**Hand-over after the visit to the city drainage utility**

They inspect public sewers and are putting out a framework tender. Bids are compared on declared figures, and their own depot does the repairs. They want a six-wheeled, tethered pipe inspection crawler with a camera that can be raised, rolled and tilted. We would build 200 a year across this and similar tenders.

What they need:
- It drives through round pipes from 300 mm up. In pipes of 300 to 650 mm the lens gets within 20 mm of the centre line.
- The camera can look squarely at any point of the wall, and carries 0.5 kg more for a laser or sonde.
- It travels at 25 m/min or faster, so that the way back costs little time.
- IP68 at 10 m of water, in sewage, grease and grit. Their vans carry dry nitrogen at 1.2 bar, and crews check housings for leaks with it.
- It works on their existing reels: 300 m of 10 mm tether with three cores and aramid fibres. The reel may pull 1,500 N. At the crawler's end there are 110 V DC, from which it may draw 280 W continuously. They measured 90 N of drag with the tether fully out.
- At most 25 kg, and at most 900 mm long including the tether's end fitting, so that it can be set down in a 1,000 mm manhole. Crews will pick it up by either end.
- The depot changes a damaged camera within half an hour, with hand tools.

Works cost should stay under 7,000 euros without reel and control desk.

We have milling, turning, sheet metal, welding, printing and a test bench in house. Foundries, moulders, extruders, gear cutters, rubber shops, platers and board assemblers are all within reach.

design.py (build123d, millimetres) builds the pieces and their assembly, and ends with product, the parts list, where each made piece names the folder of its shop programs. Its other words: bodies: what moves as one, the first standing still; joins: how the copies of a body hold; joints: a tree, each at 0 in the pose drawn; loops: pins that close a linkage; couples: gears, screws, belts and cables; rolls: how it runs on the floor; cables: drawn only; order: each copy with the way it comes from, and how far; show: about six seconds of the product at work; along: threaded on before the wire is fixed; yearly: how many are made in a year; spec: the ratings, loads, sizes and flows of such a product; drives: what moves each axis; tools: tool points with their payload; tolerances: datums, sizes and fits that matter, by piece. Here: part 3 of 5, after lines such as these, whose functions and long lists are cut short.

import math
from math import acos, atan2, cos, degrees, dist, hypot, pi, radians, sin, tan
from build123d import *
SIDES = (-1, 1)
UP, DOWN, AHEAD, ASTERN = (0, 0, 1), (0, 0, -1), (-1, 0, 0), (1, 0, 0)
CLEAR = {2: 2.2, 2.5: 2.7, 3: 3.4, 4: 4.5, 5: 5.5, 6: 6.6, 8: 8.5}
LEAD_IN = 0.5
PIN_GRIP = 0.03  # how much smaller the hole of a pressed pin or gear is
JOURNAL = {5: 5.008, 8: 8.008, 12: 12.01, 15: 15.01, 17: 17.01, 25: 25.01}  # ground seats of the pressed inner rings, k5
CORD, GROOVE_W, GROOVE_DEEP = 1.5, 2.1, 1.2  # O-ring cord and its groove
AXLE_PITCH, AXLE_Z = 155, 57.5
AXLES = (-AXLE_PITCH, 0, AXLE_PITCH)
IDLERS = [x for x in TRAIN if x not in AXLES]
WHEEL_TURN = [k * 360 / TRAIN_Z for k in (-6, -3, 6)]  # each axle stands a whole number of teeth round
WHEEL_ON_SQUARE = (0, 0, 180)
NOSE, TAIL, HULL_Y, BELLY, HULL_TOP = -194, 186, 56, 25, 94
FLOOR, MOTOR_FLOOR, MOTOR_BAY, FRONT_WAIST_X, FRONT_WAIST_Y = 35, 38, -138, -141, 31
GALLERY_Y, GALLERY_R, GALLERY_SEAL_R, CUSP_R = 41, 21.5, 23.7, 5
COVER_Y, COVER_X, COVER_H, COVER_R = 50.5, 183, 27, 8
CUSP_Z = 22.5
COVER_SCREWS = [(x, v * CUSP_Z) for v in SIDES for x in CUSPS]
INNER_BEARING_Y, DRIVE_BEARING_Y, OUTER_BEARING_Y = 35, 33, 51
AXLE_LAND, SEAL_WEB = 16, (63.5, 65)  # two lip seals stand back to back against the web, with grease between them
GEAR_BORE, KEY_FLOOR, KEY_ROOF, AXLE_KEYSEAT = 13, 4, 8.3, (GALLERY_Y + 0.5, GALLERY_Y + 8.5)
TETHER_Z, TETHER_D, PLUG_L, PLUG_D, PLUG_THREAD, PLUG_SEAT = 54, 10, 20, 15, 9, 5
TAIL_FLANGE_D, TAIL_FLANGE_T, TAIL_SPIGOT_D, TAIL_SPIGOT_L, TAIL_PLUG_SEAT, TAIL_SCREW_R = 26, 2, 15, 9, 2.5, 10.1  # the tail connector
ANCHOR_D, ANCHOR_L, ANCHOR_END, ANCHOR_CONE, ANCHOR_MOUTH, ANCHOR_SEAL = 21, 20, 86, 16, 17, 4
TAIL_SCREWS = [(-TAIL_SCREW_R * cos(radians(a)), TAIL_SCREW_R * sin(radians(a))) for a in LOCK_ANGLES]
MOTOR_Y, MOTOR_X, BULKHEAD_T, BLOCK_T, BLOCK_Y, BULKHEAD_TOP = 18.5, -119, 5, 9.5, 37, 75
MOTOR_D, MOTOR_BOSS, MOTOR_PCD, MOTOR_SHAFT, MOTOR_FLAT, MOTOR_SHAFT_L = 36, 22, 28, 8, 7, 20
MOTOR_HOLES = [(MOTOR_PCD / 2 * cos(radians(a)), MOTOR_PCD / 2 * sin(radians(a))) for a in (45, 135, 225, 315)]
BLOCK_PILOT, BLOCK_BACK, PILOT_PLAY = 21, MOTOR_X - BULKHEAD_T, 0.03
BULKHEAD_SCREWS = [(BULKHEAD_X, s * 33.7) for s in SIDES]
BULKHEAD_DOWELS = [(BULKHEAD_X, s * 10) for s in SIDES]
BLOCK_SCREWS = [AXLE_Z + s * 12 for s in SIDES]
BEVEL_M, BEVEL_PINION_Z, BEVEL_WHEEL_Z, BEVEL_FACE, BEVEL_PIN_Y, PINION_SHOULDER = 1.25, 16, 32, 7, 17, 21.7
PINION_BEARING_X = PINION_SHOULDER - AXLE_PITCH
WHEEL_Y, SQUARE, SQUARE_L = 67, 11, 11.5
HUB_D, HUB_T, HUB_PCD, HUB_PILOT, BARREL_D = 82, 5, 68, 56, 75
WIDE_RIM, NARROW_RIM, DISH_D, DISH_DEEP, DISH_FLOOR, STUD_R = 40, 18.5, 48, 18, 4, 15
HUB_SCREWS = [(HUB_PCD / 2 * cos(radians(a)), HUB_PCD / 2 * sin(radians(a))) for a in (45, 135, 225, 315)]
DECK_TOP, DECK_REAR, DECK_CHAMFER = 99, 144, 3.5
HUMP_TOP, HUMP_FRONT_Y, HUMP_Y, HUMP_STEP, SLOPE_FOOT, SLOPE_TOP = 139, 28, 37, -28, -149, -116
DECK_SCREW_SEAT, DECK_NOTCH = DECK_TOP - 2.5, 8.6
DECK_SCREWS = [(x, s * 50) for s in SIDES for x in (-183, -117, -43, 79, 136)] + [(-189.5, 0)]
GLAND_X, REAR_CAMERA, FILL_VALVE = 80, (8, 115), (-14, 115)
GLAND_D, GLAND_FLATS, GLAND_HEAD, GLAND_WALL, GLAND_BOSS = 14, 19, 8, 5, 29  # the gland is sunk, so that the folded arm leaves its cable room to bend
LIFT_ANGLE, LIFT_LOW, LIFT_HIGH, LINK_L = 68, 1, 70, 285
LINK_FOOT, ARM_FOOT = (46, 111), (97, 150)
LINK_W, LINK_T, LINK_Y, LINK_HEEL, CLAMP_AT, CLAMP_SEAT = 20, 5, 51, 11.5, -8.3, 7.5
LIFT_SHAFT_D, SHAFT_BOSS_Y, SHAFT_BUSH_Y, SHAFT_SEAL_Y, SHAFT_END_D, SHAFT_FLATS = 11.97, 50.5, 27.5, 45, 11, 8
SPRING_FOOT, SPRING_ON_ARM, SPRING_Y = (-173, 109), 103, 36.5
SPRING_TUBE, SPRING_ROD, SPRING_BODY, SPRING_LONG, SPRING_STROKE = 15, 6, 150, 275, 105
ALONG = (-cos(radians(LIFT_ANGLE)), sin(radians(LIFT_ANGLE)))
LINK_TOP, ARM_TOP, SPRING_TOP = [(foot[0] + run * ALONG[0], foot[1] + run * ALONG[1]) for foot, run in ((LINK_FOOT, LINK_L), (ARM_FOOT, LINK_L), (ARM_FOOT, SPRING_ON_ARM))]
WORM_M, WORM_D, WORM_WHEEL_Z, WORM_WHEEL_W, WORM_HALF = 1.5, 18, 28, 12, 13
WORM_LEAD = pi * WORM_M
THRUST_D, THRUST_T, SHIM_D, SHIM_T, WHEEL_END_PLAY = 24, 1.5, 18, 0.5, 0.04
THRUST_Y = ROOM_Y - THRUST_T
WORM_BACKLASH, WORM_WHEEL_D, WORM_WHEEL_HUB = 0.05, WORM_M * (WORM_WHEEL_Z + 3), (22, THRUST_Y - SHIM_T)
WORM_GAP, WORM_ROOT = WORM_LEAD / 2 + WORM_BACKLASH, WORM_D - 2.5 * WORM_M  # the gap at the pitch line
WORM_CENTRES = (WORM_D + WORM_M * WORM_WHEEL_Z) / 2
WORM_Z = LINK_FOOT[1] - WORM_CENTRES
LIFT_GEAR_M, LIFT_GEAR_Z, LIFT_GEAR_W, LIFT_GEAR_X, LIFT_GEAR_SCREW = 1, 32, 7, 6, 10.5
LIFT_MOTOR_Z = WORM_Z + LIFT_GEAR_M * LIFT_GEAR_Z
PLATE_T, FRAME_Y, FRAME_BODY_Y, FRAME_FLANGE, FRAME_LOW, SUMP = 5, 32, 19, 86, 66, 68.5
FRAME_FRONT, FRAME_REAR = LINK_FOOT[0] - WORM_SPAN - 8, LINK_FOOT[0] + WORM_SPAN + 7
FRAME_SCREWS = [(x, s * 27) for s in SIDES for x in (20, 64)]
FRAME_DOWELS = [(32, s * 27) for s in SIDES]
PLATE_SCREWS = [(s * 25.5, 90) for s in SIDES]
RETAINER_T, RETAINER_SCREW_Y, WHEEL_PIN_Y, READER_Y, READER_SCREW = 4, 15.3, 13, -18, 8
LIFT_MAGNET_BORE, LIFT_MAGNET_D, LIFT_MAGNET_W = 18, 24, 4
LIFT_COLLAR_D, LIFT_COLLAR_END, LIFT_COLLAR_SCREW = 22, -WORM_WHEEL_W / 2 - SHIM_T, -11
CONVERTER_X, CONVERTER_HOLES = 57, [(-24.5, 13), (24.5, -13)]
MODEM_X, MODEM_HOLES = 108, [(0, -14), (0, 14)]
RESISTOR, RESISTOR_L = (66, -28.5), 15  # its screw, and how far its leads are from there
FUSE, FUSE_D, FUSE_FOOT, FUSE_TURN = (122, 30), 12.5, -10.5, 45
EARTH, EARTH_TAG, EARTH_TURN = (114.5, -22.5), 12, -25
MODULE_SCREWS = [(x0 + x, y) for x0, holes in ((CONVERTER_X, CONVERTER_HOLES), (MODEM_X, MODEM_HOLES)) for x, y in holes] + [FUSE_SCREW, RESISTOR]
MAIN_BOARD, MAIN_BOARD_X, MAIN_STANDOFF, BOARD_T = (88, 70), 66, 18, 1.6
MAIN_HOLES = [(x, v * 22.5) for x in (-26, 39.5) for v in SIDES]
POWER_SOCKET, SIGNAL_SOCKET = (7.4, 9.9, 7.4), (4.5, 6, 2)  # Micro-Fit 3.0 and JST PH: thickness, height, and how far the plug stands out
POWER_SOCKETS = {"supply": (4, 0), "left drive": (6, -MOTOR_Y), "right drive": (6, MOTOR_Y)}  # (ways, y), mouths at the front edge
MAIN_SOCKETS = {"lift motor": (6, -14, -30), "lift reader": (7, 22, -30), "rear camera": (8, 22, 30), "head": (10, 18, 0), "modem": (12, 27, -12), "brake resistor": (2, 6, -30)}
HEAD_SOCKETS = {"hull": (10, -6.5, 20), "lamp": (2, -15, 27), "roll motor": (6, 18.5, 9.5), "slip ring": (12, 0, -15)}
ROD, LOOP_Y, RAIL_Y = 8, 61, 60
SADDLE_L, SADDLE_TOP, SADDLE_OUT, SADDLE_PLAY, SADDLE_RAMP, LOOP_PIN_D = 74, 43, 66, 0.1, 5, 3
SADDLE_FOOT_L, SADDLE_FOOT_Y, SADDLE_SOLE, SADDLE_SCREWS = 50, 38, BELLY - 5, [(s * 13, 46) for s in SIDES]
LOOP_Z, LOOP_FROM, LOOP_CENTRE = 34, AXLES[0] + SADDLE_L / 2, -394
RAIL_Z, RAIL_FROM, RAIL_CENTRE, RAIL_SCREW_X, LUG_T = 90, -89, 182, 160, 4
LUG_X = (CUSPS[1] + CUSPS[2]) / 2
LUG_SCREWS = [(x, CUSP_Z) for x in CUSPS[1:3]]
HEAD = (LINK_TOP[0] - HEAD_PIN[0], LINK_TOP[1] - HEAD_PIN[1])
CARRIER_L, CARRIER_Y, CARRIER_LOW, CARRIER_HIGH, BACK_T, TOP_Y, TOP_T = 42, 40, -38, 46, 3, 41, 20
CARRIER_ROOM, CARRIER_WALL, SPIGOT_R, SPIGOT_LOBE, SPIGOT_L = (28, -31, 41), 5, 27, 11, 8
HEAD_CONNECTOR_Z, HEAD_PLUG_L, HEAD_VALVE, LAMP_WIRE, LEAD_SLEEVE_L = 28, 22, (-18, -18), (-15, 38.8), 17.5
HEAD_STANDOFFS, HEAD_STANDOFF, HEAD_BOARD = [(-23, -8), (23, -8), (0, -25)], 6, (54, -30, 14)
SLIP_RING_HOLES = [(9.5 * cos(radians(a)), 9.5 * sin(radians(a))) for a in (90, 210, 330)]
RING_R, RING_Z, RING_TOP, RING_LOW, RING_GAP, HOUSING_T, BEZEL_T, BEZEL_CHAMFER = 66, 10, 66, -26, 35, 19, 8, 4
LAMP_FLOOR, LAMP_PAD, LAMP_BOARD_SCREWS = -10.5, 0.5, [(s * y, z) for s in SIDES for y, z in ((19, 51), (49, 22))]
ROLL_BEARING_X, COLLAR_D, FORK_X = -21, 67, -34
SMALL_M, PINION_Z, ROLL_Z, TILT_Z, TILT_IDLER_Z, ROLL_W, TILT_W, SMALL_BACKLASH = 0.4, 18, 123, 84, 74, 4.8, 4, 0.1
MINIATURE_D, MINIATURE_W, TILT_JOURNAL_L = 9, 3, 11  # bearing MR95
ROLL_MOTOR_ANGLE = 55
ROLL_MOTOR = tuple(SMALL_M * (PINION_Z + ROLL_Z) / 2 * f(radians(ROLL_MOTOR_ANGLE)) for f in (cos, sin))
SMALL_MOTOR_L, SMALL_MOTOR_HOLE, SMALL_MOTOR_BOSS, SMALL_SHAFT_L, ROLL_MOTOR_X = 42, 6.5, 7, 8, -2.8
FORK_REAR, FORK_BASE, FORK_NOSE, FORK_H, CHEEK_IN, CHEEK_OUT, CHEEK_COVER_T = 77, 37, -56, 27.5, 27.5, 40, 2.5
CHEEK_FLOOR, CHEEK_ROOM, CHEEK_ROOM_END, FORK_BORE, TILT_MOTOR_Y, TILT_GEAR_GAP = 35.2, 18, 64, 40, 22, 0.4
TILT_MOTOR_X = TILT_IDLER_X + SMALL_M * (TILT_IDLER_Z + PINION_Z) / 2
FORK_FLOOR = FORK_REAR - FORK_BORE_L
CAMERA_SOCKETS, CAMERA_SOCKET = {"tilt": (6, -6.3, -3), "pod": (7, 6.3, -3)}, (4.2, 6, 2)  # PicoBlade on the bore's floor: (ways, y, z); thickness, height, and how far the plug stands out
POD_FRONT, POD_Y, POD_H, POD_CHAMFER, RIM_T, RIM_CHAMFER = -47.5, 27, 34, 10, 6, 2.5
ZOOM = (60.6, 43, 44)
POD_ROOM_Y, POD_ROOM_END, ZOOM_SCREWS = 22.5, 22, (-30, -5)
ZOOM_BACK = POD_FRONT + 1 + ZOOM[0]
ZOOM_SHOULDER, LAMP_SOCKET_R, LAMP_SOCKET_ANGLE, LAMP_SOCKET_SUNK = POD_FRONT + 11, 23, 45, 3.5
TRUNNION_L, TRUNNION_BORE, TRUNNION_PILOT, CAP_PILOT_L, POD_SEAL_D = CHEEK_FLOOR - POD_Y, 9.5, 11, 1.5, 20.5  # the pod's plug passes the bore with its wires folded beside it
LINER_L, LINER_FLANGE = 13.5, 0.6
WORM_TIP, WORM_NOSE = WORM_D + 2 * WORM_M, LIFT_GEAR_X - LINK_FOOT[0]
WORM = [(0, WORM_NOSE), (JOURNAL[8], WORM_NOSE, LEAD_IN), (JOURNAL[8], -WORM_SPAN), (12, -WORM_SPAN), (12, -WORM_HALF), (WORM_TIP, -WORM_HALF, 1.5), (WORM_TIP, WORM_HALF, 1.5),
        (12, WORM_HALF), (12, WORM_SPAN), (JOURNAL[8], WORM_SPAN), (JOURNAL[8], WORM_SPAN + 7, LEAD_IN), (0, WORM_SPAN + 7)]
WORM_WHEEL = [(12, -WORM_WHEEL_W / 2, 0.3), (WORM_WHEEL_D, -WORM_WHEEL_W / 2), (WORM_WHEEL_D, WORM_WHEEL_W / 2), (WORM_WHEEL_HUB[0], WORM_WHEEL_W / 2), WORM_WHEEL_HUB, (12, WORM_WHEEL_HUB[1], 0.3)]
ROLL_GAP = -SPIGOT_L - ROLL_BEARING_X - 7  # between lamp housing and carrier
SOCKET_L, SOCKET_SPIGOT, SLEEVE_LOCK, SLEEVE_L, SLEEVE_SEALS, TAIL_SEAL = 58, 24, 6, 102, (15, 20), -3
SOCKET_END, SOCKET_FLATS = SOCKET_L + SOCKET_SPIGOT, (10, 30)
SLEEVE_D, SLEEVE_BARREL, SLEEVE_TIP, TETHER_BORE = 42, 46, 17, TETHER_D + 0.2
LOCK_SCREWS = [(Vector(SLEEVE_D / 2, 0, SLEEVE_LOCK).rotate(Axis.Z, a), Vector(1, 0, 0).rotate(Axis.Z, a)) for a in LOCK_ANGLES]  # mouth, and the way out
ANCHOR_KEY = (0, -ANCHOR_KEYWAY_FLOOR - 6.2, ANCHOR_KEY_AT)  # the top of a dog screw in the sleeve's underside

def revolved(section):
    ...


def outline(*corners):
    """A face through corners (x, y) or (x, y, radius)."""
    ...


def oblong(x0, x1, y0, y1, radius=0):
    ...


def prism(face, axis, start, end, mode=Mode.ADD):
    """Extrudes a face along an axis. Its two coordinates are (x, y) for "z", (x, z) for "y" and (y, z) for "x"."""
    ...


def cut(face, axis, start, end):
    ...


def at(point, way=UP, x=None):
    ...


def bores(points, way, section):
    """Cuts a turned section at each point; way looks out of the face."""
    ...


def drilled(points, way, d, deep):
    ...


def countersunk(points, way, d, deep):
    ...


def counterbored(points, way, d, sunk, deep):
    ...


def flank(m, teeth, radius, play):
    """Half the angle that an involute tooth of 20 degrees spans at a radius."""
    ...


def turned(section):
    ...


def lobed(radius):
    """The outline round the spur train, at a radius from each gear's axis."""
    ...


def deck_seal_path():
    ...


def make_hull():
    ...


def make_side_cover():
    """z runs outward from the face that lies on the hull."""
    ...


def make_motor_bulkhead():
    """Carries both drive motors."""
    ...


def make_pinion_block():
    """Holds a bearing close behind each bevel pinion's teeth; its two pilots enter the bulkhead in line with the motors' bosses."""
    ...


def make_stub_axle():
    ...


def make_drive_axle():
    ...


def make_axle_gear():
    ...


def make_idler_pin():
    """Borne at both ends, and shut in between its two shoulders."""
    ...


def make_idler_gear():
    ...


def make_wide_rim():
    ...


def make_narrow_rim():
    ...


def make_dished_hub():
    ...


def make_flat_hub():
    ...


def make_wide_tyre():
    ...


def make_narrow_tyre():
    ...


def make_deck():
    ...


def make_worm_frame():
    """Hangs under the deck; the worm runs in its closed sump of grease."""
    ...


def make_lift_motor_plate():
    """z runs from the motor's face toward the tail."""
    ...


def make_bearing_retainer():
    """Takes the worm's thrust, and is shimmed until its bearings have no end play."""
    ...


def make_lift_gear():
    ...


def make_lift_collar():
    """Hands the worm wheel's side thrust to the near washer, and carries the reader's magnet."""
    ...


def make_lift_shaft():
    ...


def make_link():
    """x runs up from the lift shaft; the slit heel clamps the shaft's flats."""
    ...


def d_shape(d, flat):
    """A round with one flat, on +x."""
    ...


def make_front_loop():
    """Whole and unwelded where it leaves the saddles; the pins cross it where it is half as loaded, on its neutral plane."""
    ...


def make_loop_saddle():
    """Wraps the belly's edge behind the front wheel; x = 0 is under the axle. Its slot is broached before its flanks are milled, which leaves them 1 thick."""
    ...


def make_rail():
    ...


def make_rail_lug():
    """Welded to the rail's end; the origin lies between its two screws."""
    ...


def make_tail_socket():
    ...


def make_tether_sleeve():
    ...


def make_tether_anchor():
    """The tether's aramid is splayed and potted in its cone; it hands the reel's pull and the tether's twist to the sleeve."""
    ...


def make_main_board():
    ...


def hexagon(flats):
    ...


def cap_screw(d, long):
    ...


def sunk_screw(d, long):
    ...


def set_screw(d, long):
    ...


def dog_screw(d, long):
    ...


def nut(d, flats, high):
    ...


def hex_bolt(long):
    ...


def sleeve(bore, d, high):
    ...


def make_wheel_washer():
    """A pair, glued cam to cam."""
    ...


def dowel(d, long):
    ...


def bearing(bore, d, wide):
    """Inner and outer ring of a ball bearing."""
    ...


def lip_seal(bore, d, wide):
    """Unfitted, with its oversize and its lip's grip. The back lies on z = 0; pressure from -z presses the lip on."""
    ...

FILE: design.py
def make_trunnion_liner():
    """Keeps the twisting leads off the metal; its slit goes over them once their plug has passed."""
    with BuildPart() as liner:
        add(revolved([(8.3, -LINER_L), (TRUNNION_BORE + 0.04, -LINER_L, 0.3), (TRUNNION_BORE + 0.04, 0), (12, 0), (12, LINER_FLANGE), (8.3, LINER_FLANGE, 0.4)]))
        cut(oblong(-TRUNNION_BORE, 0, -0.5, 0.5), "z", -LINER_L, LINER_FLANGE)
    return liner.part


def flanged_bush(bore, d, long, flange):
    return turned([(bore, 1 - long), (d + 0.04, 1 - long, 0.3), (d + 0.04, 0), (flange, 0), (flange, 1), (bore, 1)])


def o_ring(bore):
    with BuildPart() as ring:
        Torus((bore + CORD) / 2, CORD / 2)
    return ring.part


def laid_ring(path):
    """An O-ring as it lies in its groove; z = 0 is the face that it seals."""
    wire = Pos(0, 0, CORD / 2 - GROOVE_DEEP) * path.outer_wire()
    with BuildPart() as ring:
        sweep(at(wire @ 0, wire % 0) * Face(Wire.make_circle(CORD / 2)), wire)
    return ring.part


def parallel_key(side, long):
    with BuildPart() as key:
        prism(oblong(-side / 2, side / 2, 0, long, side / 2), "x", 0, side)
    return key.part


def connector(long, wide, high, proud):
    """A keyed header and its plug, which comes from +z."""
    mouth = outline((-long / 2 + 0.6, -wide / 2 + 0.6), (long / 2 - 1.6, -wide / 2 + 0.6), (long / 2 - 0.6, -wide / 2 + 1.6), (long / 2 - 0.6, wide / 2 - 0.6), (-long / 2 + 0.6, wide / 2 - 0.6))
    with BuildPart() as header:
        prism(oblong(-long / 2, long / 2, -wide / 2, wide / 2), "z", 0, high)
        cut(mouth, "z", high - 4.8, high)
    with BuildPart() as plug:
        prism(Face(mouth.outer_wire().offset_2d(0.015, kind=Kind.INTERSECTION)), "z", high - 4.8, high)
        prism(oblong(-long / 2, long / 2, -wide / 2, wide / 2), "z", high, high + proud)
    return header.part, plug.part


def camera_connector(ways):
    return connector(1.25 * ways + 3.25, *CAMERA_SOCKET)


def zoom_socket():
    """On the zoom block's back, its mouth toward the far trunnion."""
    return at((ZOOM_BACK + CAMERA_SOCKET[0] / 2, 0, 0), (0, 1, 0), UP)


def lamp_sockets():
    """In two corners of the zoom block's front, beside its lens, their mouths forward."""
    return [Rot(LAMP_SOCKET_ANGLE + turn, 0, 0) * at((ZOOM_SHOULDER + LAMP_SOCKET_SUNK, LAMP_SOCKET_R, 0), AHEAD, UP) for turn in (180, 0)]


def standoff(d, flats, high):
    with BuildPart() as post:
        prism(hexagon(flats), "z", 0, high)
        add(revolved([(0, -6), (d, -6, 0.3), (d, 0), (0, 0)]))
        drilled([(0, 0, high)], UP, d, min(high - 1, 6))
    return post.part


def bevel_gear(teeth, mate, body):
    """Adds a stock bevel gear: its cone's apex is the origin, its teeth lie toward -z, one of them on +x."""
    cone, reach = atan2(teeth, mate), BEVEL_M * hypot(teeth, mate) / 2
    virtual, inner = teeth / cos(cone), 1 - BEVEL_FACE / reach
    pitch = Vector(reach * sin(cone), 0, -reach * cos(cone))
    point = lambda rise, across=0: pitch + Vector(cos(cone), 0, sin(cone)) * rise * BEVEL_M + Vector(0, across, 0)
    half = lambda rise: (r := BEVEL_M * (virtual / 2 + rise)) * flank(BEVEL_M, virtual, r, 0.1)
    rises = (-1.5, -0.7, -0.3, 0.1, 0.55, 1)
    profile = [point(k, -half(k)) for k in rises] + [point(k, half(k)) for k in rises[::-1]]
    tooth = Solid.make_loft([Wire.make_polygon([p * f for p in profile]) for f in (0.998, inner * 1.002)], ruled=True)
    corner = lambda p: (2 * p.X, p.Z)
    add(revolved(body([corner(point(-2.2)), corner(point(-1.25)), corner(point(-1.25) * inner), corner(point(-2) * inner)])))
    add([tooth.rotate(Axis.Z, 360 * k / teeth) for k in range(teeth)])


def make_bevel_pinion():
    with BuildPart() as pinion:
        bevel_gear(BEVEL_PINION_Z, BEVEL_WHEEL_Z, lambda cone: [(0, -30), (JOURNAL[15], -30, LEAD_IN), (JOURNAL[15], -PINION_SHOULDER), (17, -PINION_SHOULDER), *cone[1:], (0, cone[-1][1])])
        cut(d_shape(MOTOR_SHAFT + 0.02, MOTOR_FLAT + 0.02), "z", -30, 0)
    return pinion.part


def make_worm():
    """Single start, right hand, with a thread on +x at z = 0."""
    half = lambda d: WORM_GAP / 2 + (d - WORM_D) / 2 * tan(radians(20))
    gap = Face(Wire.make_polygon([(d / 2, 0, s * half(d)) for d, s in ((WORM_ROOT, -1), (WORM_TIP + 0.4, -1), (WORM_TIP + 0.4, 1), (WORM_ROOT, 1))]))
    turn = Solid.sweep(gap, Wire([Edge.make_helix(WORM_LEAD, WORM_LEAD, WORM_D / 2)]), is_frenet=True)
    with BuildPart() as worm:
        add(revolved(WORM).rotate(Axis.Z, 90))
        for k in range(-4, 3):
            add(Pos(0, 0, (k + 0.5) * WORM_LEAD) * turn, mode=Mode.SUBTRACT)
        cut(oblong(MOTOR_FLAT - 4, 5, -5, 5), "z", WORM_NOSE, WORM_NOSE + 14)
    return worm.part


def worm_wheel_gap(z):
    """The outline of the tooth gap on +x at a height: all that the worm's thread sweeps there."""
    pitch, hob = WORM_M * WORM_WHEEL_Z / 2, WORM_D / 2 + 1.25 * WORM_M
    root = WORM_CENTRES - (hob**2 - z**2) ** 0.5 + 0.01

    def corner(radius, side):
        swept = []
        for angle in (radians(k / 4) for k in range(-160, 161)):
            depth = WORM_CENTRES - radius * cos(angle)
            along, reach = radius * sin(angle) - WORM_LEAD * atan2(z, depth) / (2 * pi), hypot(depth, z)
            swept += [side * (angle - along / pitch) + (WORM_LEAD / 4 - (reach - WORM_D / 2) * tan(radians(20))) / pitch] * (reach <= hob)
        return Vector(radius, 0, z).rotate(Axis.Z, degrees(side * max(swept)))

    radii = [root + (WORM_WHEEL_D / 2 + 0.2 - root) * k / 5 for k in range(6)]
    flanks = [[corner(radius, side) for radius in radii[::side]] for side in SIDES]
    return Wire([edge for flank, other in zip(flanks, flanks[::-1]) for edge in (Edge.make_spline(flank), Edge.make_line(flank[-1], other[0]))])


def make_worm_wheel():
    """Throated: its teeth wrap round the worm and bear along lines."""
    gap = Solid.make_loft([worm_wheel_gap(k * (WORM_WHEEL_W + 0.4) / 6) for k in range(-3, 4)])
    with BuildPart() as wheel:
        add(revolved(WORM_WHEEL))
        Torus(WORM_CENTRES, WORM_D / 2 - WORM_M, mode=Mode.SUBTRACT)
        add([gap.rotate(Axis.Z, 360 * (k + 0.5) / WORM_WHEEL_Z) for k in range(WORM_WHEEL_Z)], mode=Mode.SUBTRACT)
        drilled([(11, 0, WHEEL_PIN_Y)], ASTERN, 4, 22)
    return wheel.part


def make_bevel_wheel():
    with BuildPart() as wheel:
        bevel_gear(BEVEL_WHEEL_Z, BEVEL_PINION_Z, lambda cone: [(12.02, -14), (cone[0][0] - 2, -14), *cone, (18, cone[-1][1]), (18, 4), (12.02, 4)])
        drilled([(9, 0, BEVEL_PIN_Y - MOTOR_Y)], ASTERN, 4, 18)
    return wheel.part


def gear_motor(d, gearbox, can, encoder, boss, holes, thread, shaft, flat, long):
    """Case and output shaft of a planetary gear motor; its face lies on z = 0."""
    end = -gearbox - can
    with BuildPart() as case:
        add(revolved([(0, end - encoder), (0.75 * d, end - encoder, 0.5), (0.75 * d, end), (d - 0.2, end, 0.5), (d - 0.2, -gearbox), (d, -gearbox), (d, 0, 0.3), (boss, 0), (boss, d / 14), (shaft + 0.1, d / 14), (shaft + 0.1, -5), (0, -5)]))
        prism(oblong(-0.2 * d, 0.2 * d, -0.08 * d, 0.08 * d), "z", end - encoder - d / 12, end - encoder)  # keyed socket
        drilled([(x, y, 0) for x, y in holes], UP, thread, 7)
    with BuildPart() as output:
        add(revolved([(0, -5), (shaft, -5), (shaft, long, 0.05 * shaft), (0, long)]))
        cut(oblong(flat - shaft / 2, shaft, -shaft, shaft), "z", long / 4, long)
    return case.part, output.part


def spring_eye():
    """Adds a gas spring's end fitting, with its pin along x and its shank on +z."""
    prism(Face(Wire.make_circle(7)), "x", -3, 3)
    prism(oblong(-4.5, 4.5, 0, 11), "x", -3, 3)
    add(revolved([(0, 10), (12, 10, 1), (12, 20, 0.5), (0, 20)]))
    drilled([(3, 0, 0)], ASTERN, 8.05, 6)


def make_spring_rod():
    with BuildPart() as rod:
        spring_eye()
        add(revolved([(0, 20), (SPRING_ROD, 20), (SPRING_ROD, SPRING_LONG - SPRING_BODY + 12), (0, SPRING_LONG - SPRING_BODY + 12)]))
    return rod.part


def make_spring_tube():
    with BuildPart() as tube:
        spring_eye()
        add(revolved([(0, 20), (SPRING_TUBE, 20, 1), (SPRING_TUBE, SPRING_BODY - 22), (SPRING_TUBE - 0.8, SPRING_BODY - 21.5), (SPRING_TUBE, SPRING_BODY - 21), (SPRING_TUBE, SPRING_BODY, 0.8),
                      (SPRING_ROD + 0.05, SPRING_BODY), (SPRING_ROD + 0.05, SPRING_BODY - 12 - SPRING_STROKE), (0, SPRING_BODY - 12 - SPRING_STROKE)]))
    return tube.part


def make_gland():
    """Potted on the head's cable, with a bell mouth; z = 0 is the face that seals."""
    with BuildPart() as gland:
        prism(hexagon(GLAND_FLATS), "z", 0, 4)
        add(revolved([(0, -14), (GLAND_D, -14, 0.8), (GLAND_D, GLAND_HEAD, 1.5), (0, GLAND_HEAD)]))
        bores([(0, 0, GLAND_HEAD)], UP, [(8, 0), (5.6, -2), (4.7, -5), (4.7, -14 - GLAND_HEAD)])
    return gland.part


def make_brake_resistor():
    """Lies on the hull's floor; its leads point to +x."""
    with BuildPart() as resistor:
        prism(oblong(-6, RESISTOR_L, -8, 8, 1), "z", 0, 4)
        drilled([(0, 0, 4)], UP, CLEAR[3], 4)
    return resistor.part


def module(long, wide, high, holes):
    """A potted module with sunk fixing holes."""
    with BuildPart() as block:
        prism(oblong(-long / 2, long / 2, -wide / 2, wide / 2, 2), "z", 0, high)
        counterbored([(x, y, high) for x, y in holes], UP, 3, high - 4, high)
    return block.part


def make_fuse_holder():
    """Stands on its foot; the fuse comes out at the top."""
    with BuildPart() as holder:
        add(revolved([(0, 0), (FUSE_D, 0), (FUSE_D, 32), (10, 32), (10, 36, 0.5), (0, 36)]))
        prism(oblong(FUSE_FOOT - 3.5, 0, -3.5, 3.5, 3), "z", 0, 4)
        cut(oblong(-6, 6, -0.6, 0.6), "z", 34.5, 36)
        drilled([(FUSE_FOOT, 0, 4)], UP, CLEAR[3], 4)
    return holder.part


def make_earth_tag():
    with BuildPart() as tag:
        prism(oblong(-3.6, EARTH_TAG + 2, -3.6, 3.6, 3.5), "z", 0, 0.8)
        with Locations((EARTH_TAG, 0, 5)):
            Cylinder(1.7, 10)
        drilled([(0, 0, 0.8)], UP, 4.3, 0.8)
    return tag.part


def make_lift_reader():
    with BuildPart() as reader:
        prism(oblong(-11, 11, -3.5, 3.5, 1), "z", 0, 2)
        prism(oblong(-5, 5, -3, 3), "z", 2, 4.3)
        drilled([(s * READER_SCREW, 0, 2) for s in SIDES], UP, CLEAR[2], 2)
    return reader.part


def make_rear_camera():
    return turned([(0, -15), (16, -15, 1), (16, 0), (22, 0), (22, 10, 1.5), (14, 10), (12, 9), (0, 9)])


def make_fill_valve():
    with BuildPart() as valve:
        prism(hexagon(11), "z", 0, 4)
        add(revolved([(0, -9), (8, -9, 0.5), (8, 5), (9.5, 5), (9.5, 14, 1), (0, 14)]))
    return valve.part


def bulkhead_connector():
    with BuildPart() as connector:
        prism(hexagon(18), "z", 0, 4)
        add(revolved([(0, -9), (16, -9, 1), (16, 0), (12, 0), (12, 14, 0.5), (0, 14)]))
    return connector.part


def make_head_plug():
    return turned([(12, 0), (16, 0, 0.5), (16, 10), (14, 10), (14, 15), (8, HEAD_PLUG_L), (0, HEAD_PLUG_L), (0, 9), (12, 9)])


def make_tail_connector():
    """z = 0 is the flange's seat; its screw holes clock the pins."""
    nose = TAIL_PLUG_SEAT + PLUG_THREAD
    with BuildPart() as connector:
        add(revolved([(0, -TAIL_SPIGOT_L), (TAIL_SPIGOT_D - 0.05, -TAIL_SPIGOT_L, LEAD_IN), (TAIL_SPIGOT_D - 0.05, 0), (TAIL_FLANGE_D, 0), (TAIL_FLANGE_D, TAIL_FLANGE_T), (12, TAIL_FLANGE_T), (12, nose, 0.5), (0, nose)]))
        countersunk([(x, y, TAIL_FLANGE_T) for x, y in TAIL_SCREWS], UP, 2, TAIL_FLANGE_T)
    return connector.part


def make_tether_plug():
    return turned([(12, 0), (PLUG_D, 0, 0.5), (PLUG_D, 11), (PLUG_D - 2, 11), (PLUG_D - 2, PLUG_L, 1.5), (0, PLUG_L), (0, PLUG_THREAD), (12, PLUG_THREAD)])


def make_slip_ring_stator():
    """z = 0 is the flange's face on the board."""
    with BuildPart() as stator:
        add(revolved([(6.1, -2), (24, -2), (24, 0), (12.5, 0), (12.5, 19), (0, 19), (0, 10), (6.1, 10)]))
        drilled([(x, y, 0) for x, y in SLIP_RING_HOLES], UP, CLEAR[2], 2)
    return stator.part


def make_slip_ring_rotor():
    return turned([(0, -14), (6, -14, 0.3), (6, 10), (0, 10)])


def make_zoom_block():
    long, wide, high = ZOOM
    front, (socket, _) = ZOOM_BACK - long, camera_connector(CAMERA_SOCKETS["pod"][0])
    lamp_socket, lamp_plug = camera_connector(2)
    with BuildPart() as block:
        prism(oblong(-wide / 2, wide / 2, -high / 2, high / 2, 6), "x", ZOOM_SHOULDER, ZOOM_BACK)
        add([place * lamp_plug for place in lamp_sockets()], mode=Mode.SUBTRACT)
        add([zoom_socket() * socket, *[place * lamp_socket for place in lamp_sockets()]])
        add(at((front, 0, 0), ASTERN) * revolved([(0, 2), (24, 2), (28, 0), (36, 0), (36, 10), (0, 10)]))
        drilled([(x, 0, -high / 2) for x in ZOOM_SCREWS], DOWN, 2, 4)
    return block.part


def make_lamp_lens():
    return turned([(8, 0), (11, 0), (11, 5.5), (0, 5.5), (0, 2.6), (8, 2.6)])


def disc(d, high):
    return turned([(0, 0), (d, 0), (d, high), (0, high)])


# Catalogue units: the idlers' needle bearings, the spindle's circlip and the lift motor
NEEDLE_BEARING_BORE = 8  # shaft diameter, inside the needles
NEEDLE_BEARING_OD = 12  # outside diameter, once pressed in
NEEDLE_BEARING_L = 8  # width
NEEDLE_BEARING_NEEDLE = 1.5  # needle diameter
NEEDLE_BEARING_N = 15  # needles
NEEDLE_BEARING_WALL = 0.5  # cup wall


def make_needle_bearing_cup():
    with BuildPart() as cup:
        Cylinder(NEEDLE_BEARING_OD / 2, NEEDLE_BEARING_L)
        fillet(cup.edges().filter_by(GeomType.CIRCLE), 0.8 * NEEDLE_BEARING_WALL)  # drawn and rolled over
        Cylinder(NEEDLE_BEARING_OD / 2 - NEEDLE_BEARING_WALL, NEEDLE_BEARING_L - 2 * NEEDLE_BEARING_WALL, mode=Mode.SUBTRACT)
        Cylinder(NEEDLE_BEARING_BORE / 2 + 0.2 * NEEDLE_BEARING_NEEDLE, NEEDLE_BEARING_L, mode=Mode.SUBTRACT)  # the lips keep the cage in
    return Pos(0, 0, NEEDLE_BEARING_L / 2) * cup.part


def make_needle_bearing_needles():
    middle, room = (NEEDLE_BEARING_BORE + NEEDLE_BEARING_NEEDLE) / 2, NEEDLE_BEARING_L - 2 * NEEDLE_BEARING_WALL
    with BuildPart() as needles:
        Cylinder(middle + 0.25 * NEEDLE_BEARING_NEEDLE, room - 0.2)  # the cage
        Cylinder(middle - 0.2 * NEEDLE_BEARING_NEEDLE, room, mode=Mode.SUBTRACT)
        with PolarLocations(middle, NEEDLE_BEARING_N):
            Cylinder(NEEDLE_BEARING_NEEDLE / 2 - 0.01, room - 0.4 * NEEDLE_BEARING_NEEDLE - 0.6)
    return Pos(0, 0, NEEDLE_BEARING_L / 2) * needles.part


EXTERNAL_CIRCLIP_T = 1.2  # ring thickness
EXTERNAL_CIRCLIP_LUG = 4.4  # height of the lugs, across the ring
EXTERNAL_CIRCLIP_B = 3  # ring's width opposite the gap
EXTERNAL_CIRCLIP_HOLE = 2  # plier holes
EXTERNAL_CIRCLIP_WIDE = 4  # width of a lug, along the ring
EXTERNAL_CIRCLIP_GROOVE = 23.9  # groove diameter
EXTERNAL_CIRCLIP_GAP = 4.2  # gap between the lugs, fitted


def make_external_circlip_ring():
    inner = EXTERNAL_CIRCLIP_GROOVE / 2  # it sits on the groove's floor
    across = EXTERNAL_CIRCLIP_GAP / 2 + EXTERNAL_CIRCLIP_WIDE / 2  # from the middle to a plier hole
    with BuildPart() as ring:
        with BuildSketch() as flat:
            with Locations((0, 0.2 * EXTERNAL_CIRCLIP_B)):
                Circle(inner + 0.8 * EXTERNAL_CIRCLIP_B)  # off centre: the ring thins towards its lugs
            with Locations((-across, -0.6 * inner), (across, -0.6 * inner)):
                Rectangle(EXTERNAL_CIRCLIP_WIDE, inner + EXTERNAL_CIRCLIP_LUG, align=(Align.CENTER, Align.MAX))
            Circle(inner + EXTERNAL_CIRCLIP_LUG, mode=Mode.INTERSECT)
            Circle(inner, mode=Mode.SUBTRACT)
            Rectangle(EXTERNAL_CIRCLIP_GAP, inner + 2 * EXTERNAL_CIRCLIP_LUG, align=(Align.CENTER, Align.MAX), mode=Mode.SUBTRACT)
            fillet(flat.vertices(), 0.15 * EXTERNAL_CIRCLIP_B)
            down = math.sqrt((inner + EXTERNAL_CIRCLIP_LUG - EXTERNAL_CIRCLIP_HOLE) ** 2 - across**2)
            with Locations((-across, -down), (across, -down)):
                Circle(EXTERNAL_CIRCLIP_HOLE / 2, mode=Mode.SUBTRACT)  # for the pliers
        extrude(amount=EXTERNAL_CIRCLIP_T)
    return ring.part


PLANETARY_GEAR_MOTOR_D = 36  # gearbox diameter
PLANETARY_GEAR_MOTOR_MOTOR = 35.8  # motor diameter
PLANETARY_GEAR_MOTOR_GEAR = 39.5  # gearbox length, longer with each stage
PLANETARY_GEAR_MOTOR_CAN = 57  # motor length behind it
PLANETARY_GEAR_MOTOR_ENC = 14  # encoder's length behind the motor, without its plug; 0 without one
PLANETARY_GEAR_MOTOR_SHAFT = 8  # shaft diameter
PLANETARY_GEAR_MOTOR_FLAT = 7  # shaft thickness at the flat
PLANETARY_GEAR_MOTOR_CUT = 15  # length of the flat
PLANETARY_GEAR_MOTOR_E = 20  # shaft length from the front face
PLANETARY_GEAR_MOTOR_BOSS = 22  # centring boss diameter
PLANETARY_GEAR_MOTOR_BH = 2.5  # centring boss height
PLANETARY_GEAR_MOTOR_PCD = 28  # bolt circle
PLANETARY_GEAR_MOTOR_N = 4  # tapped holes
PLANETARY_GEAR_MOTOR_MS = 3  # thread of the holes
PLANETARY_GEAR_MOTOR_DEEP = 7  # depth of the holes


def make_planetary_gear_motor_gearbox():
    with BuildPart() as box:
        with Locations((0, 0, -PLANETARY_GEAR_MOTOR_GEAR / 2)):
            Cylinder(PLANETARY_GEAR_MOTOR_D / 2, PLANETARY_GEAR_MOTOR_GEAR)
        chamfer(box.edges(), 0.4)
        with BuildSketch(Plane.XY.offset(-PLANETARY_GEAR_MOTOR_DEEP - 1), Plane.XY.offset(2 - PLANETARY_GEAR_MOTOR_GEAR)):
            Circle(PLANETARY_GEAR_MOTOR_D / 2)
            Circle(PLANETARY_GEAR_MOTOR_D / 2 - 0.4, mode=Mode.SUBTRACT)
        extrude(amount=0.5, mode=Mode.SUBTRACT)  # joints of front cover, ring gear and motor flange
        with Locations((0, 0, PLANETARY_GEAR_MOTOR_BH / 2)):
            Cylinder(PLANETARY_GEAR_MOTOR_BOSS / 2, PLANETARY_GEAR_MOTOR_BH)
        with PolarLocations(PLANETARY_GEAR_MOTOR_PCD / 2, PLANETARY_GEAR_MOTOR_N, 45):
            Cylinder(PLANETARY_GEAR_MOTOR_MS / 2, 2 * PLANETARY_GEAR_MOTOR_DEEP, mode=Mode.SUBTRACT)
        Cylinder(PLANETARY_GEAR_MOTOR_SHAFT / 2 + 0.1, 2 * PLANETARY_GEAR_MOTOR_DEEP, mode=Mode.SUBTRACT)
    return box.part


def make_planetary_gear_motor_motor():
    end = -PLANETARY_GEAR_MOTOR_GEAR - PLANETARY_GEAR_MOTOR_CAN
    with BuildPart() as motor:
        with Locations((0, 0, end + PLANETARY_GEAR_MOTOR_CAN / 2)):
            Cylinder(PLANETARY_GEAR_MOTOR_MOTOR / 2, PLANETARY_GEAR_MOTOR_CAN)
        fillet(motor.edges().group_by(Axis.Z)[0], PLANETARY_GEAR_MOTOR_MOTOR * 0.03)
        with Locations((0, 0, end + PLANETARY_GEAR_MOTOR_CAN * 0.45)):
            Cylinder(PLANETARY_GEAR_MOTOR_MOTOR / 2 + 0.08, PLANETARY_GEAR_MOTOR_CAN * 0.6)  # flux ring rolled round the can
        if PLANETARY_GEAR_MOTOR_ENC:
            with Locations((0, 0, end - PLANETARY_GEAR_MOTOR_ENC / 2)):
                Cylinder(PLANETARY_GEAR_MOTOR_MOTOR * 0.45, PLANETARY_GEAR_MOTOR_ENC)  # encoder under its cap
            with Locations((0, -PLANETARY_GEAR_MOTOR_MOTOR * 0.2, end - PLANETARY_GEAR_MOTOR_ENC - 2)):
                Box(15, 5, 5)  # six-way plug
            with Locations((0, -PLANETARY_GEAR_MOTOR_MOTOR * 0.2, end - PLANETARY_GEAR_MOTOR_ENC - 3)):
                Box(13, 3.6, 4, mode=Mode.SUBTRACT)
        else:
            with Locations((0, 0, end - 1)):
                Cylinder(PLANETARY_GEAR_MOTOR_MOTOR * 0.16, 2)  # rear bearing
            with Locations((PLANETARY_GEAR_MOTOR_MOTOR * 0.33, 0, end - 2.5), (-PLANETARY_GEAR_MOTOR_MOTOR * 0.33, 0, end - 2.5)):
                Box(0.5, PLANETARY_GEAR_MOTOR_MOTOR * 0.09, 7)  # terminals
    return motor.part


def make_planetary_gear_motor_shaft():
    with BuildPart() as shaft:
        with Locations((0, 0, (PLANETARY_GEAR_MOTOR_E - PLANETARY_GEAR_MOTOR_DEEP) / 2)):
            Cylinder(PLANETARY_GEAR_MOTOR_SHAFT / 2, PLANETARY_GEAR_MOTOR_E + PLANETARY_GEAR_MOTOR_DEEP)
        chamfer(shaft.edges().group_by(Axis.Z)[-1], 0.4)
        with Locations((PLANETARY_GEAR_MOTOR_FLAT, 0, PLANETARY_GEAR_MOTOR_E - PLANETARY_GEAR_MOTOR_CUT / 2)):
            Box(PLANETARY_GEAR_MOTOR_SHAFT, PLANETARY_GEAR_MOTOR_SHAFT, PLANETARY_GEAR_MOTOR_CUT, mode=Mode.SUBTRACT)  # the flat
    return shaft.part


# Places
def side(x, s, y, turn=0, z=AXLE_Z):
    """On a flank, with z looking outward."""
    return at((x, s * y, z), (0, s, 0), ASTERN) * Rot(0, 0, turn)


def astern(x, y=0, z=0, turn=0):
    """With z looking astern and x across."""
    return at((x, y, z), ASTERN, (0, 1, 0)) * Rot(0, 0, turn)


def ahead(x, y=0, z=0, turn=0):
    return astern(x, y, z, turn) * Rot(180, 0, 0)


def meshing(teeth, turn, mate, toward):
    """How far a gear is turned to mesh with one whose tooth stands at turn."""
    return toward + 180 + 180 / mate - (turn - toward) * teeth / mate


def across(turn):
    return [0, cos(radians(turn)), sin(radians(turn))]


WHEELS = [(x, s, turn, turn + extra) for s in SIDES for x, turn, extra in zip(AXLES, WHEEL_TURN, WHEEL_ON_SQUARE)]
WIDE, NARROW = [w for w in WHEELS if w[0]], [w for w in WHEELS if not w[0]]
BEVEL_TURN = 2 * WHEEL_TURN[0] + 10.5 * 360 / BEVEL_PINION_Z
WORM_TURN = 90 - 360 * ((180 - LIFT_ANGLE - 270) * WORM_WHEEL_Z / 360 + 0.5) % 360
LIFT_MOTOR_TURN = meshing(LIFT_GEAR_Z, WORM_TURN, LIFT_GEAR_Z, 90) % (360 / LIFT_GEAR_Z) + 90
ROLL_PINION_TURN = meshing(ROLL_Z, 0, PINION_Z, ROLL_MOTOR_ANGLE)
TILT_X = FORK_X - FORK_REAR
SPRING_WAY = Vector(SPRING_TOP[0] - SPRING_FOOT[0], 0, SPRING_TOP[1] - SPRING_FOOT[1]).normalized()
UP_THE_ARM, BEHIND_THE_ARM = (ALONG[0], 0, ALONG[1]), (ALONG[1], 0, -ALONG[0])
PLAIN_COVER_SCREWS = [p for p in COVER_SCREWS if p not in LUG_SCREWS]
BOARD_Z, HEAD_BOARD_X = FLOOR + MAIN_STANDOFF, CARRIER_WALL + HEAD_STANDOFF
SLEEVE_X = TAIL + SOCKET_L
PLUG_X, ANCHOR_X = TAIL + SOCKET_END + TAIL_PLUG_SEAT, SLEEVE_X + ANCHOR_END - ANCHOR_L

if __name__ == "__main__":
    head = Pos(HEAD[0], 0, HEAD[1])
    camera = head * Pos(TILT_X, 0, 0)
    arm = at((ARM_FOOT[0], 0, ARM_FOOT[1]), BEHIND_THE_ARM, UP_THE_ARM)
    lift = at((LINK_FOOT[0], 0, LINK_FOOT[1]), (0, 1, 0), UP_THE_ARM)
    links = [lift * Pos(0, 0, y) for y in (-LINK_Y - LINK_T, LINK_Y)]
    brackets = [Pos(ARM_FOOT[0], 0, 0) * Rot(0, 0, turn) for turn in (180, 0)]
    saddles = [Pos(AXLES[0], 0, 0) * Rot(0, 0, turn) for turn in (180, 0)]
    lift_gears = [astern(LIFT_GEAR_X, 0, WORM_Z, WORM_TURN), astern(LIFT_GEAR_X, 0, LIFT_MOTOR_Z, LIFT_MOTOR_TURN)]

    bevel_pinions = [ahead(-AXLE_PITCH, s * MOTOR_Y, AXLE_Z, BEVEL_TURN) for s in SIDES]
    wide_hubs = [side(x, s, WHEEL_Y + WIDE_RIM, turn) for x, s, _, turn in WIDE]
    hubs = [side(x, s, WHEEL_Y + (WIDE_RIM if x else NARROW_RIM), turn) for x, s, _, turn in WHEELS]
    hub_floors = [hub * Pos(0, 0, HUB_T - DISH_DEEP * bool(w[0])) for hub, w in zip(hubs, WHEELS)]
    bezel, rim_face = head * ahead(-HOUSING_T, turn=180), camera * ahead(POD_FRONT, turn=180)
    lamp_board = head * ahead(LAMP_FLOOR - LAMP_PAD, turn=180)
    cheek = lambda s, y, x=0, z=0, turn=0: camera * side(x, s, y, turn, z)

    small_inner, small_outer = bearing(12, 24, 6)
    drive_inner, drive_outer = bearing(12, 28, 8)
    large_inner, large_outer = bearing(17, 30, 7)
    pinion_inner, pinion_outer = bearing(15, 24, 5)
    worm_inner, worm_outer = bearing(8, 22, 7)
    roll_inner, roll_outer = bearing(25, 37, 7)
    tilt_inner, tilt_outer = bearing(25, 32, 4)
    miniature_inner, miniature_outer = bearing(5, MINIATURE_D, MINIATURE_W)
    miniatures = [*[head * ahead(-SPIGOT_L - x, *ROLL_MOTOR) for x in (-MINIATURE_W, ROLL_GAP)], *[cheek(-1, CHEEK_FLOOR - y, TILT_MOTOR_X) for y in (MINIATURE_W, TILT_JOURNAL_L)]]
    drive_motor, drive_output = gear_motor(MOTOR_D, 37, 62, 12, MOTOR_BOSS, MOTOR_HOLES, 3, MOTOR_SHAFT, MOTOR_FLAT, MOTOR_SHAFT_L)
    small_holes = [(s * SMALL_MOTOR_HOLE, 0) for s in SIDES]
    small_motor, small_output = gear_motor(16, 20, 18, SMALL_MOTOR_L - 38, SMALL_MOTOR_BOSS, small_holes, 2, 3, 2.5, SMALL_SHAFT_L)

    main_board, head_board = Pos(MAIN_BOARD_X, 0, BOARD_Z), head * astern(HEAD_BOARD_X)
    power = {ways: connector(1.5 * ways + 3.65, *POWER_SOCKET) for ways in (4, 6)}
    signal = {ways: connector(2 * ways + 1.9, *SIGNAL_SOCKET) for ways in (2, 6, 7, 8, 10, 12)}
    power_at = lambda count: [main_board * ahead(POWER_SOCKET[1] - MAIN_BOARD[0] / 2, y, BOARD_T + POWER_SOCKET[0] / 2) for ways, y in POWER_SOCKETS.values() if ways == count]
    signal_at = lambda count: [board * Pos(x, y, BOARD_T) for board, sockets in ((main_board, MAIN_SOCKETS), (head_board, HEAD_SOCKETS)) for ways, x, y in sockets.values() if ways == count]

    tilt_socket, tilt_plug = camera_connector(CAMERA_SOCKETS["tilt"][0])
    pod_socket, pod_plug = camera_connector(CAMERA_SOCKETS["pod"][0])
    in_fork = {name: camera * astern(FORK_FLOOR, y, z) for name, (_, y, z) in CAMERA_SOCKETS.items()}
    carrier_back = head * astern(CARRIER_L + BACK_T)

    def many(piece, places):
        return [place * piece for place in places]

    assembly = Compound(children=[
        Pos() * make_hull(),  # Hull-1
        *many(make_side_cover(), [side(0, s, COVER_Y) for s in SIDES]),  # Side cover
        *many(laid_ring(lobed(GALLERY_SEAL_R)), [side(0, s, COVER_Y) for s in SIDES]),  # Gallery O-ring
        *many(sunk_screw(3, 12), [side(x, s, HULL_Y, z=AXLE_Z + z) for s in SIDES for x, z in PLAIN_COVER_SCREWS]),  # Cover screw
        *many(make_drive_axle(), [side(x, s, 0, turn) for x, s, turn, _ in WHEELS if x < 0]),  # Drive axle
        *many(make_stub_axle(), [side(x, s, 0, turn) for x, s, turn, _ in WHEELS if x >= 0]),  # Stub axle
        *many(parallel_key(4, 8), [side(x, s, GALLERY_Y + 0.5, turn) * Pos(KEY_FLOOR, 0, 0) for x, s, turn, _ in WHEELS]),  # Axle key
        *many(make_axle_gear(), [side(x, s, GALLERY_Y, turn) for x, s, turn, _ in WHEELS]),  # Axle gear
        *many(drive_inner, [side(AXLES[0], s, DRIVE_BEARING_Y) for s in SIDES]),  # Drive bearing inner ring
        *many(drive_outer, [side(AXLES[0], s, DRIVE_BEARING_Y) for s in SIDES]),  # Drive bearing outer ring
        *many(small_inner, [side(x, s, INNER_BEARING_Y) for x, s, *_ in WHEELS if x >= 0]),  # Hull bearing inner ring
        *many(small_outer, [side(x, s, INNER_BEARING_Y) for x, s, *_ in WHEELS if x >= 0]),  # Hull bearing outer ring
        *many(large_inner, [side(x, s, OUTER_BEARING_Y) for x, s, *_ in WHEELS]),  # Cover bearing inner ring
        *many(large_outer, [side(x, s, OUTER_BEARING_Y) for x, s, *_ in WHEELS]),  # Cover bearing outer ring
        *many(lip_seal(AXLE_LAND, 24, 5), [at((x, s * y, AXLE_Z), (0, -v * s, 0)) for y, v in zip(SEAL_WEB, SIDES) for x, s, *_ in WHEELS]),  # Axle seal
        *many(make_idler_pin(), [side(x, s, GALLERY_Y) for s in SIDES for x in IDLERS]),  # Idler pin
        *many(make_idler_gear(), [side(x, s, GALLERY_Y) for s in SIDES for x in IDLERS]),  # Idler gear
        *many(make_needle_bearing_cup(), [side(x, s, GALLERY_Y + 0.8) for s in SIDES for x in IDLERS]),  # Needle bearing
        *many(make_needle_bearing_needles(), [side(x, s, GALLERY_Y + 0.8) for s in SIDES for x in IDLERS]),  # Needle cage
        Pos() * make_motor_bulkhead(),  # Motor bulkhead-1
        Pos() * make_pinion_block(),  # Pinion block-1
        *many(cap_screw(4, 12), [astern(MOTOR_X, 0, z) for z in BLOCK_SCREWS]),  # Block screw
        *many(dowel(5, 12), [Pos(x, y, MOTOR_FLOOR - 7) for x, y in BULKHEAD_DOWELS]),  # Bulkhead dowel
        *many(cap_screw(4, 45), [Pos(x, y, BULKHEAD_TOP) for x, y in BULKHEAD_SCREWS]),  # Bulkhead screw
        *many(drive_motor, [ahead(MOTOR_X, s * MOTOR_Y, AXLE_Z) for s in SIDES]),  # Drive motor
        *many(drive_output, [ahead(MOTOR_X, s * MOTOR_Y, AXLE_Z, BEVEL_TURN) for s in SIDES]),  # Drive motor shaft
        *many(sunk_screw(3, 10), [ahead(BLOCK_BACK, s * MOTOR_Y + y, AXLE_Z + z) for s in SIDES for y, z in MOTOR_HOLES]),  # Drive motor screw
        *many(make_bevel_pinion(), bevel_pinions),  # Bevel pinion
        *many(pinion_inner, [astern(PINION_BEARING_X, s * MOTOR_Y, AXLE_Z) for s in SIDES]),  # Pinion bearing inner ring
        *many(pinion_outer, [astern(PINION_BEARING_X, s * MOTOR_Y, AXLE_Z) for s in SIDES]),  # Pinion bearing outer ring
        *many(make_bevel_wheel(), [side(-AXLE_PITCH, s, MOTOR_Y, WHEEL_TURN[0]) for s in SIDES]),  # Bevel wheel
        *many(sleeve(2.4, 4, 18), [side(-AXLE_PITCH, s, BEVEL_PIN_Y, WHEEL_TURN[0]) * at((-9, 0, 0), ASTERN) for s in SIDES]),  # Bevel pin
        *many(make_wide_rim(), [side(x, s, WHEEL_Y, turn) for x, s, _, turn in WIDE]),  # Wide rim
        *many(make_narrow_rim(), [side(x, s, WHEEL_Y, turn) for x, s, _, turn in NARROW]),  # Narrow rim
        *many(make_wide_tyre(), [side(x, s, WHEEL_Y, turn) for x, s, _, turn in WIDE]),  # Wide tyre
        *many(make_narrow_tyre(), [side(x, s, WHEEL_Y, turn) for x, s, _, turn in NARROW]),  # Narrow tyre
        *many(make_dished_hub(), wide_hubs),  # Dished hub
        *many(make_flat_hub(), hubs[1::3]),  # Flat hub
        *many(cap_screw(3, 10), [hub * Pos(x, y, HUB_T - 3.2) for hub in hubs for x, y in HUB_SCREWS]),  # Hub screw
        *many(sleeve(5.3, 8, 6), [hub * Pos(STUD_R, 0, HUB_T - DISH_DEEP) for hub in wide_hubs]),  # Stud sleeve
        *many(cap_screw(5, 20), [hub * Pos(STUD_R, 0, HUB_T - DISH_DEEP + 6) for hub in wide_hubs]),  # Stud screw
        *many(make_wheel_washer(), hub_floors),  # Wheel washer
        *many(hex_bolt(25), [p * Pos(0, 0, 2) for p, w in zip(hub_floors, WHEELS) if w[0]]),  # Long wheel bolt
        *many(hex_bolt(20), [p * Pos(0, 0, 2) for p in hub_floors[1::3]]),  # Short wheel bolt
        Pos(CONVERTER_X, 0, FLOOR) * module(58, 37, 13, CONVERTER_HOLES),  # Converter-1
        Pos(MODEM_X, 0, FLOOR) * module(32, 37, 10, MODEM_HOLES),  # Modem-1
        Pos(*FUSE, FLOOR) * Rot(Z=FUSE_TURN) * make_fuse_holder(),  # Fuse holder-1
        Pos(*RESISTOR, FLOOR) * make_brake_resistor(),  # Brake resistor-1
        *many(cap_screw(3, 10), [Pos(x, y, FLOOR + 4) for x, y in MODULE_SCREWS]),  # Module screw
        Pos(*EARTH, FLOOR) * Rot(Z=EARTH_TURN) * make_earth_tag(),  # Earth tag-1
        Pos(*EARTH, FLOOR + 0.8) * cap_screw(4, 6),  # Earth screw-1
        *many(standoff(3, 5.5, MAIN_STANDOFF), [Pos(MAIN_BOARD_X + x, y, FLOOR) for x, y in MAIN_HOLES]),  # Main standoff
        main_board * make_main_board(),  # Main board-1
        *many(power[4][0], power_at(4)),  # Supply header
        *many(power[4][1], power_at(4)),  # Supply plug
        *many(power[6][0], power_at(6)),  # Drive header
        *many(power[6][1], power_at(6)),  # Drive plug
        *many(signal[2][0], signal_at(2)),  # Two-way header
        *many(signal[2][1], signal_at(2)),  # Two-way plug
        *many(signal[6][0], signal_at(6)),  # Six-way header
        *many(signal[6][1], signal_at(6)),  # Six-way plug
        *many(signal[7][0], signal_at(7)),  # Seven-way header
        *many(signal[7][1], signal_at(7)),  # Seven-way plug
        *many(signal[8][0], signal_at(8)),  # Eight-way header
        *many(signal[8][1], signal_at(8)),  # Eight-way plug
        *many(signal[10][0], signal_at(10)),  # Ten-way header
        *many(signal[10][1], signal_at(10)),  # Ten-way plug
        *many(signal[12][0], signal_at(12)),  # Twelve-way header
        *many(signal[12][1], signal_at(12)),  # Twelve-way plug
        *many(cap_screw(3, 6), [Pos(MAIN_BOARD_X + x, y, BOARD_Z + BOARD_T) for x, y in MAIN_HOLES]),  # Main board screw
        astern(TAIL, 0, TETHER_Z) * make_tail_socket(),  # Tail socket-1
        astern(TAIL + TAIL_SEAL, 0, TETHER_Z) * o_ring(24.5),  # Tail O-ring-1
        *many(o_ring(25.5), [astern(SLEEVE_X + x, 0, TETHER_Z) for x in SLEEVE_SEALS]),  # Sleeve O-ring
        astern(TAIL + SOCKET_END, 0, TETHER_Z) * make_tail_connector(),  # Tail connector-1
        *many(sunk_screw(2, 6), [astern(TAIL + SOCKET_END + TAIL_FLANGE_T, y, TETHER_Z + z) for y, z in TAIL_SCREWS]),  # Tail connector screw
        astern(PLUG_X, 0, TETHER_Z) * make_tether_plug(),  # Tether plug-1
        astern(ANCHOR_X, 0, TETHER_Z) * make_tether_anchor(),  # Tether anchor-1
        astern(ANCHOR_X, 0, TETHER_Z) * turned([(TETHER_D, 0), (ANCHOR_MOUTH, 0), (TETHER_BORE, ANCHOR_CONE), (TETHER_D, ANCHOR_CONE)]),  # Anchor potting-1
        astern(ANCHOR_X + ANCHOR_SEAL, 0, TETHER_Z) * o_ring(18.5),  # Anchor O-ring-1
        astern(SLEEVE_X, 0, TETHER_Z) * make_tether_sleeve(),  # Tether sleeve-1
        *many(dog_screw(5, 8), [astern(SLEEVE_X, 0, TETHER_Z) * at(mouth, way) for mouth, way in LOCK_SCREWS]),  # Sleeve lock screw
        astern(SLEEVE_X, 0, TETHER_Z) * at(ANCHOR_KEY, (0, -1, 0)) * dog_screw(4, 6),  # Anchor key screw-1
        Pos(0, 0, LOOP_Z) * make_front_loop(),  # Front loop-1
        *many(make_loop_saddle(), saddles),  # Loop saddle
        *many(sleeve(1.8, LOOP_PIN_D, SADDLE_OUT - HULL_Y), [side(AXLES[0], s, HULL_Y, z=LOOP_Z) for s in SIDES]),  # Loop pin
        *many(sunk_screw(5, 12), [p * at((x, y, SADDLE_SOLE), DOWN) for p in saddles for x, y in SADDLE_SCREWS]),  # Loop screw
        Pos(0, 0, RAIL_Z) * make_rail(),  # Rail-1
        *many(make_rail_lug(), [at((LUG_X, s * HULL_Y, AXLE_Z + CUSP_Z), (0, s, 0), (-s, 0, 0)) for s in SIDES]),  # Rail lug
        *many(sunk_screw(3, 16), [side(x, s, y, z=z) for s in SIDES for x, y, z in [*[(x, HULL_Y + LUG_T, AXLE_Z + z) for x, z in LUG_SCREWS], (RAIL_SCREW_X, RAIL_Y + ROD / 2, RAIL_Z)]]),  # Rail screw
        Pos(0, 0, HULL_TOP) * laid_ring(deck_seal_path()),  # Deck O-ring-1
        Pos() * make_deck(),  # Deck-1
        *many(cap_screw(3, 8), [Pos(x, y, DECK_SCREW_SEAT) for x, y in DECK_SCREWS]),  # Deck screw
        Pos(GLAND_X, 0, HUMP_TOP - GLAND_HEAD) * Rot(Z=90) * make_gland(),  # Gland-1
        at((GLAND_X, 0, HUMP_TOP - GLAND_HEAD - GLAND_WALL), DOWN, (0, 1, 0)) * nut(GLAND_D, GLAND_FLATS, 5),  # Gland nut-1
        astern(DECK_REAR, *REAR_CAMERA) * make_rear_camera(),  # Rear camera-1
        *many(make_fill_valve(), [astern(DECK_REAR, *FILL_VALVE), carrier_back * Pos(*HEAD_VALVE)]),  # Fill valve
        *many(sleeve(12.02, 16 + PIN_GRIP, 12), [side(LINK_FOOT[0], s, SHAFT_BUSH_Y, z=LINK_FOOT[1]) for s in SIDES]),  # Shaft bush
        *many(lip_seal(12, 19, 5), [at((LINK_FOOT[0], s * SHAFT_SEAL_Y, LINK_FOOT[1]), (0, -v * s, 0)) for v in SIDES for s in SIDES]),  # Shaft seal
        lift * make_lift_shaft(),  # Lift shaft-1
        lift * make_worm_wheel(),  # Worm wheel-1
        lift * at((-11, 0, WHEEL_PIN_Y), ASTERN) * sleeve(2.4, 4, 22),  # Wheel pin-1
        *many(sleeve(12.1, THRUST_D, THRUST_T), [side(LINK_FOOT[0], s, THRUST_Y, z=LINK_FOOT[1]) for s in SIDES]),  # Thrust washer
        *many(sleeve(12.05, SHIM_D, SHIM_T), [lift * Pos(0, 0, y) for y in (LIFT_COLLAR_END, WORM_WHEEL_HUB[1])]),  # Wheel shim
        lift * make_lift_collar(),  # Lift collar-1
        lift * at((-LIFT_SHAFT_D / 2 - 5, 0, LIFT_COLLAR_SCREW), AHEAD) * set_screw(4, 5),  # Collar screw-1
        lift * Pos(0, 0, READER_Y - LIFT_MAGNET_W / 2) * sleeve(LIFT_MAGNET_BORE, LIFT_MAGNET_D, LIFT_MAGNET_W),  # Lift magnet-1
        Pos(LINK_FOOT[0], READER_Y, HULL_TOP) * make_lift_reader(),  # Lift reader-1
        *many(cap_screw(2, 6), [Pos(LINK_FOOT[0] + s * READER_SCREW, READER_Y, HULL_TOP + 2) for s in SIDES]),  # Reader screw
        Pos() * make_worm_frame(),  # Worm frame-1
        *many(dowel(5, 12), [Pos(x, y, HULL_TOP - 6) for x, y in FRAME_DOWELS]),  # Frame dowel
        *many(cap_screw(4, 16), [at((x, y, FRAME_FLANGE), DOWN) for x, y in FRAME_SCREWS]),  # Frame screw
        astern(LINK_FOOT[0], 0, WORM_Z, WORM_TURN) * make_worm(),  # Worm-1
        *many(worm_inner, [astern(x, 0, WORM_Z) for x in (FRAME_FRONT + 1, FRAME_REAR - 7)]),  # Worm bearing inner ring
        *many(worm_outer, [astern(x, 0, WORM_Z) for x in (FRAME_FRONT + 1, FRAME_REAR - 7)]),  # Worm bearing outer ring
        astern(FRAME_REAR, 0, WORM_Z) * make_bearing_retainer(),  # Bearing retainer-1
        *many(cap_screw(3, 10), [astern(FRAME_REAR + RETAINER_T, s * RETAINER_SCREW_Y, WORM_Z) for s in SIDES]),  # Retainer screw
        *many(make_lift_gear(), lift_gears),  # Lift gear
        *many(set_screw(4, 6), [p * at((9, 0, LIFT_GEAR_SCREW), ASTERN) for p in lift_gears]),  # Lift gear screw
        astern(0) * make_lift_motor_plate(),  # Lift motor plate-1
        *many(cap_screw(3, 12), [ahead(0, y, z) for y, z in PLATE_SCREWS]),  # Motor plate screw
        astern(0, 0, LIFT_MOTOR_Z) * make_planetary_gear_motor_gearbox(),  # Lift gearbox-1
        astern(0, 0, LIFT_MOTOR_Z) * make_planetary_gear_motor_motor(),  # Lift motor-1
        astern(0, 0, LIFT_MOTOR_Z, LIFT_MOTOR_TURN) * make_planetary_gear_motor_shaft(),  # Lift motor shaft-1
        *many(sunk_screw(3, 10), [astern(PLATE_T, y, LIFT_MOTOR_Z + z) for y, z in MOTOR_HOLES]),  # Lift motor screw
        *many(make_link(), links),  # Link
        *many(cap_screw(3, 12), [p * at((CLAMP_AT, CLAMP_SEAT, LINK_T / 2), (0, 1, 0)) for p in links]),  # Clamp screw
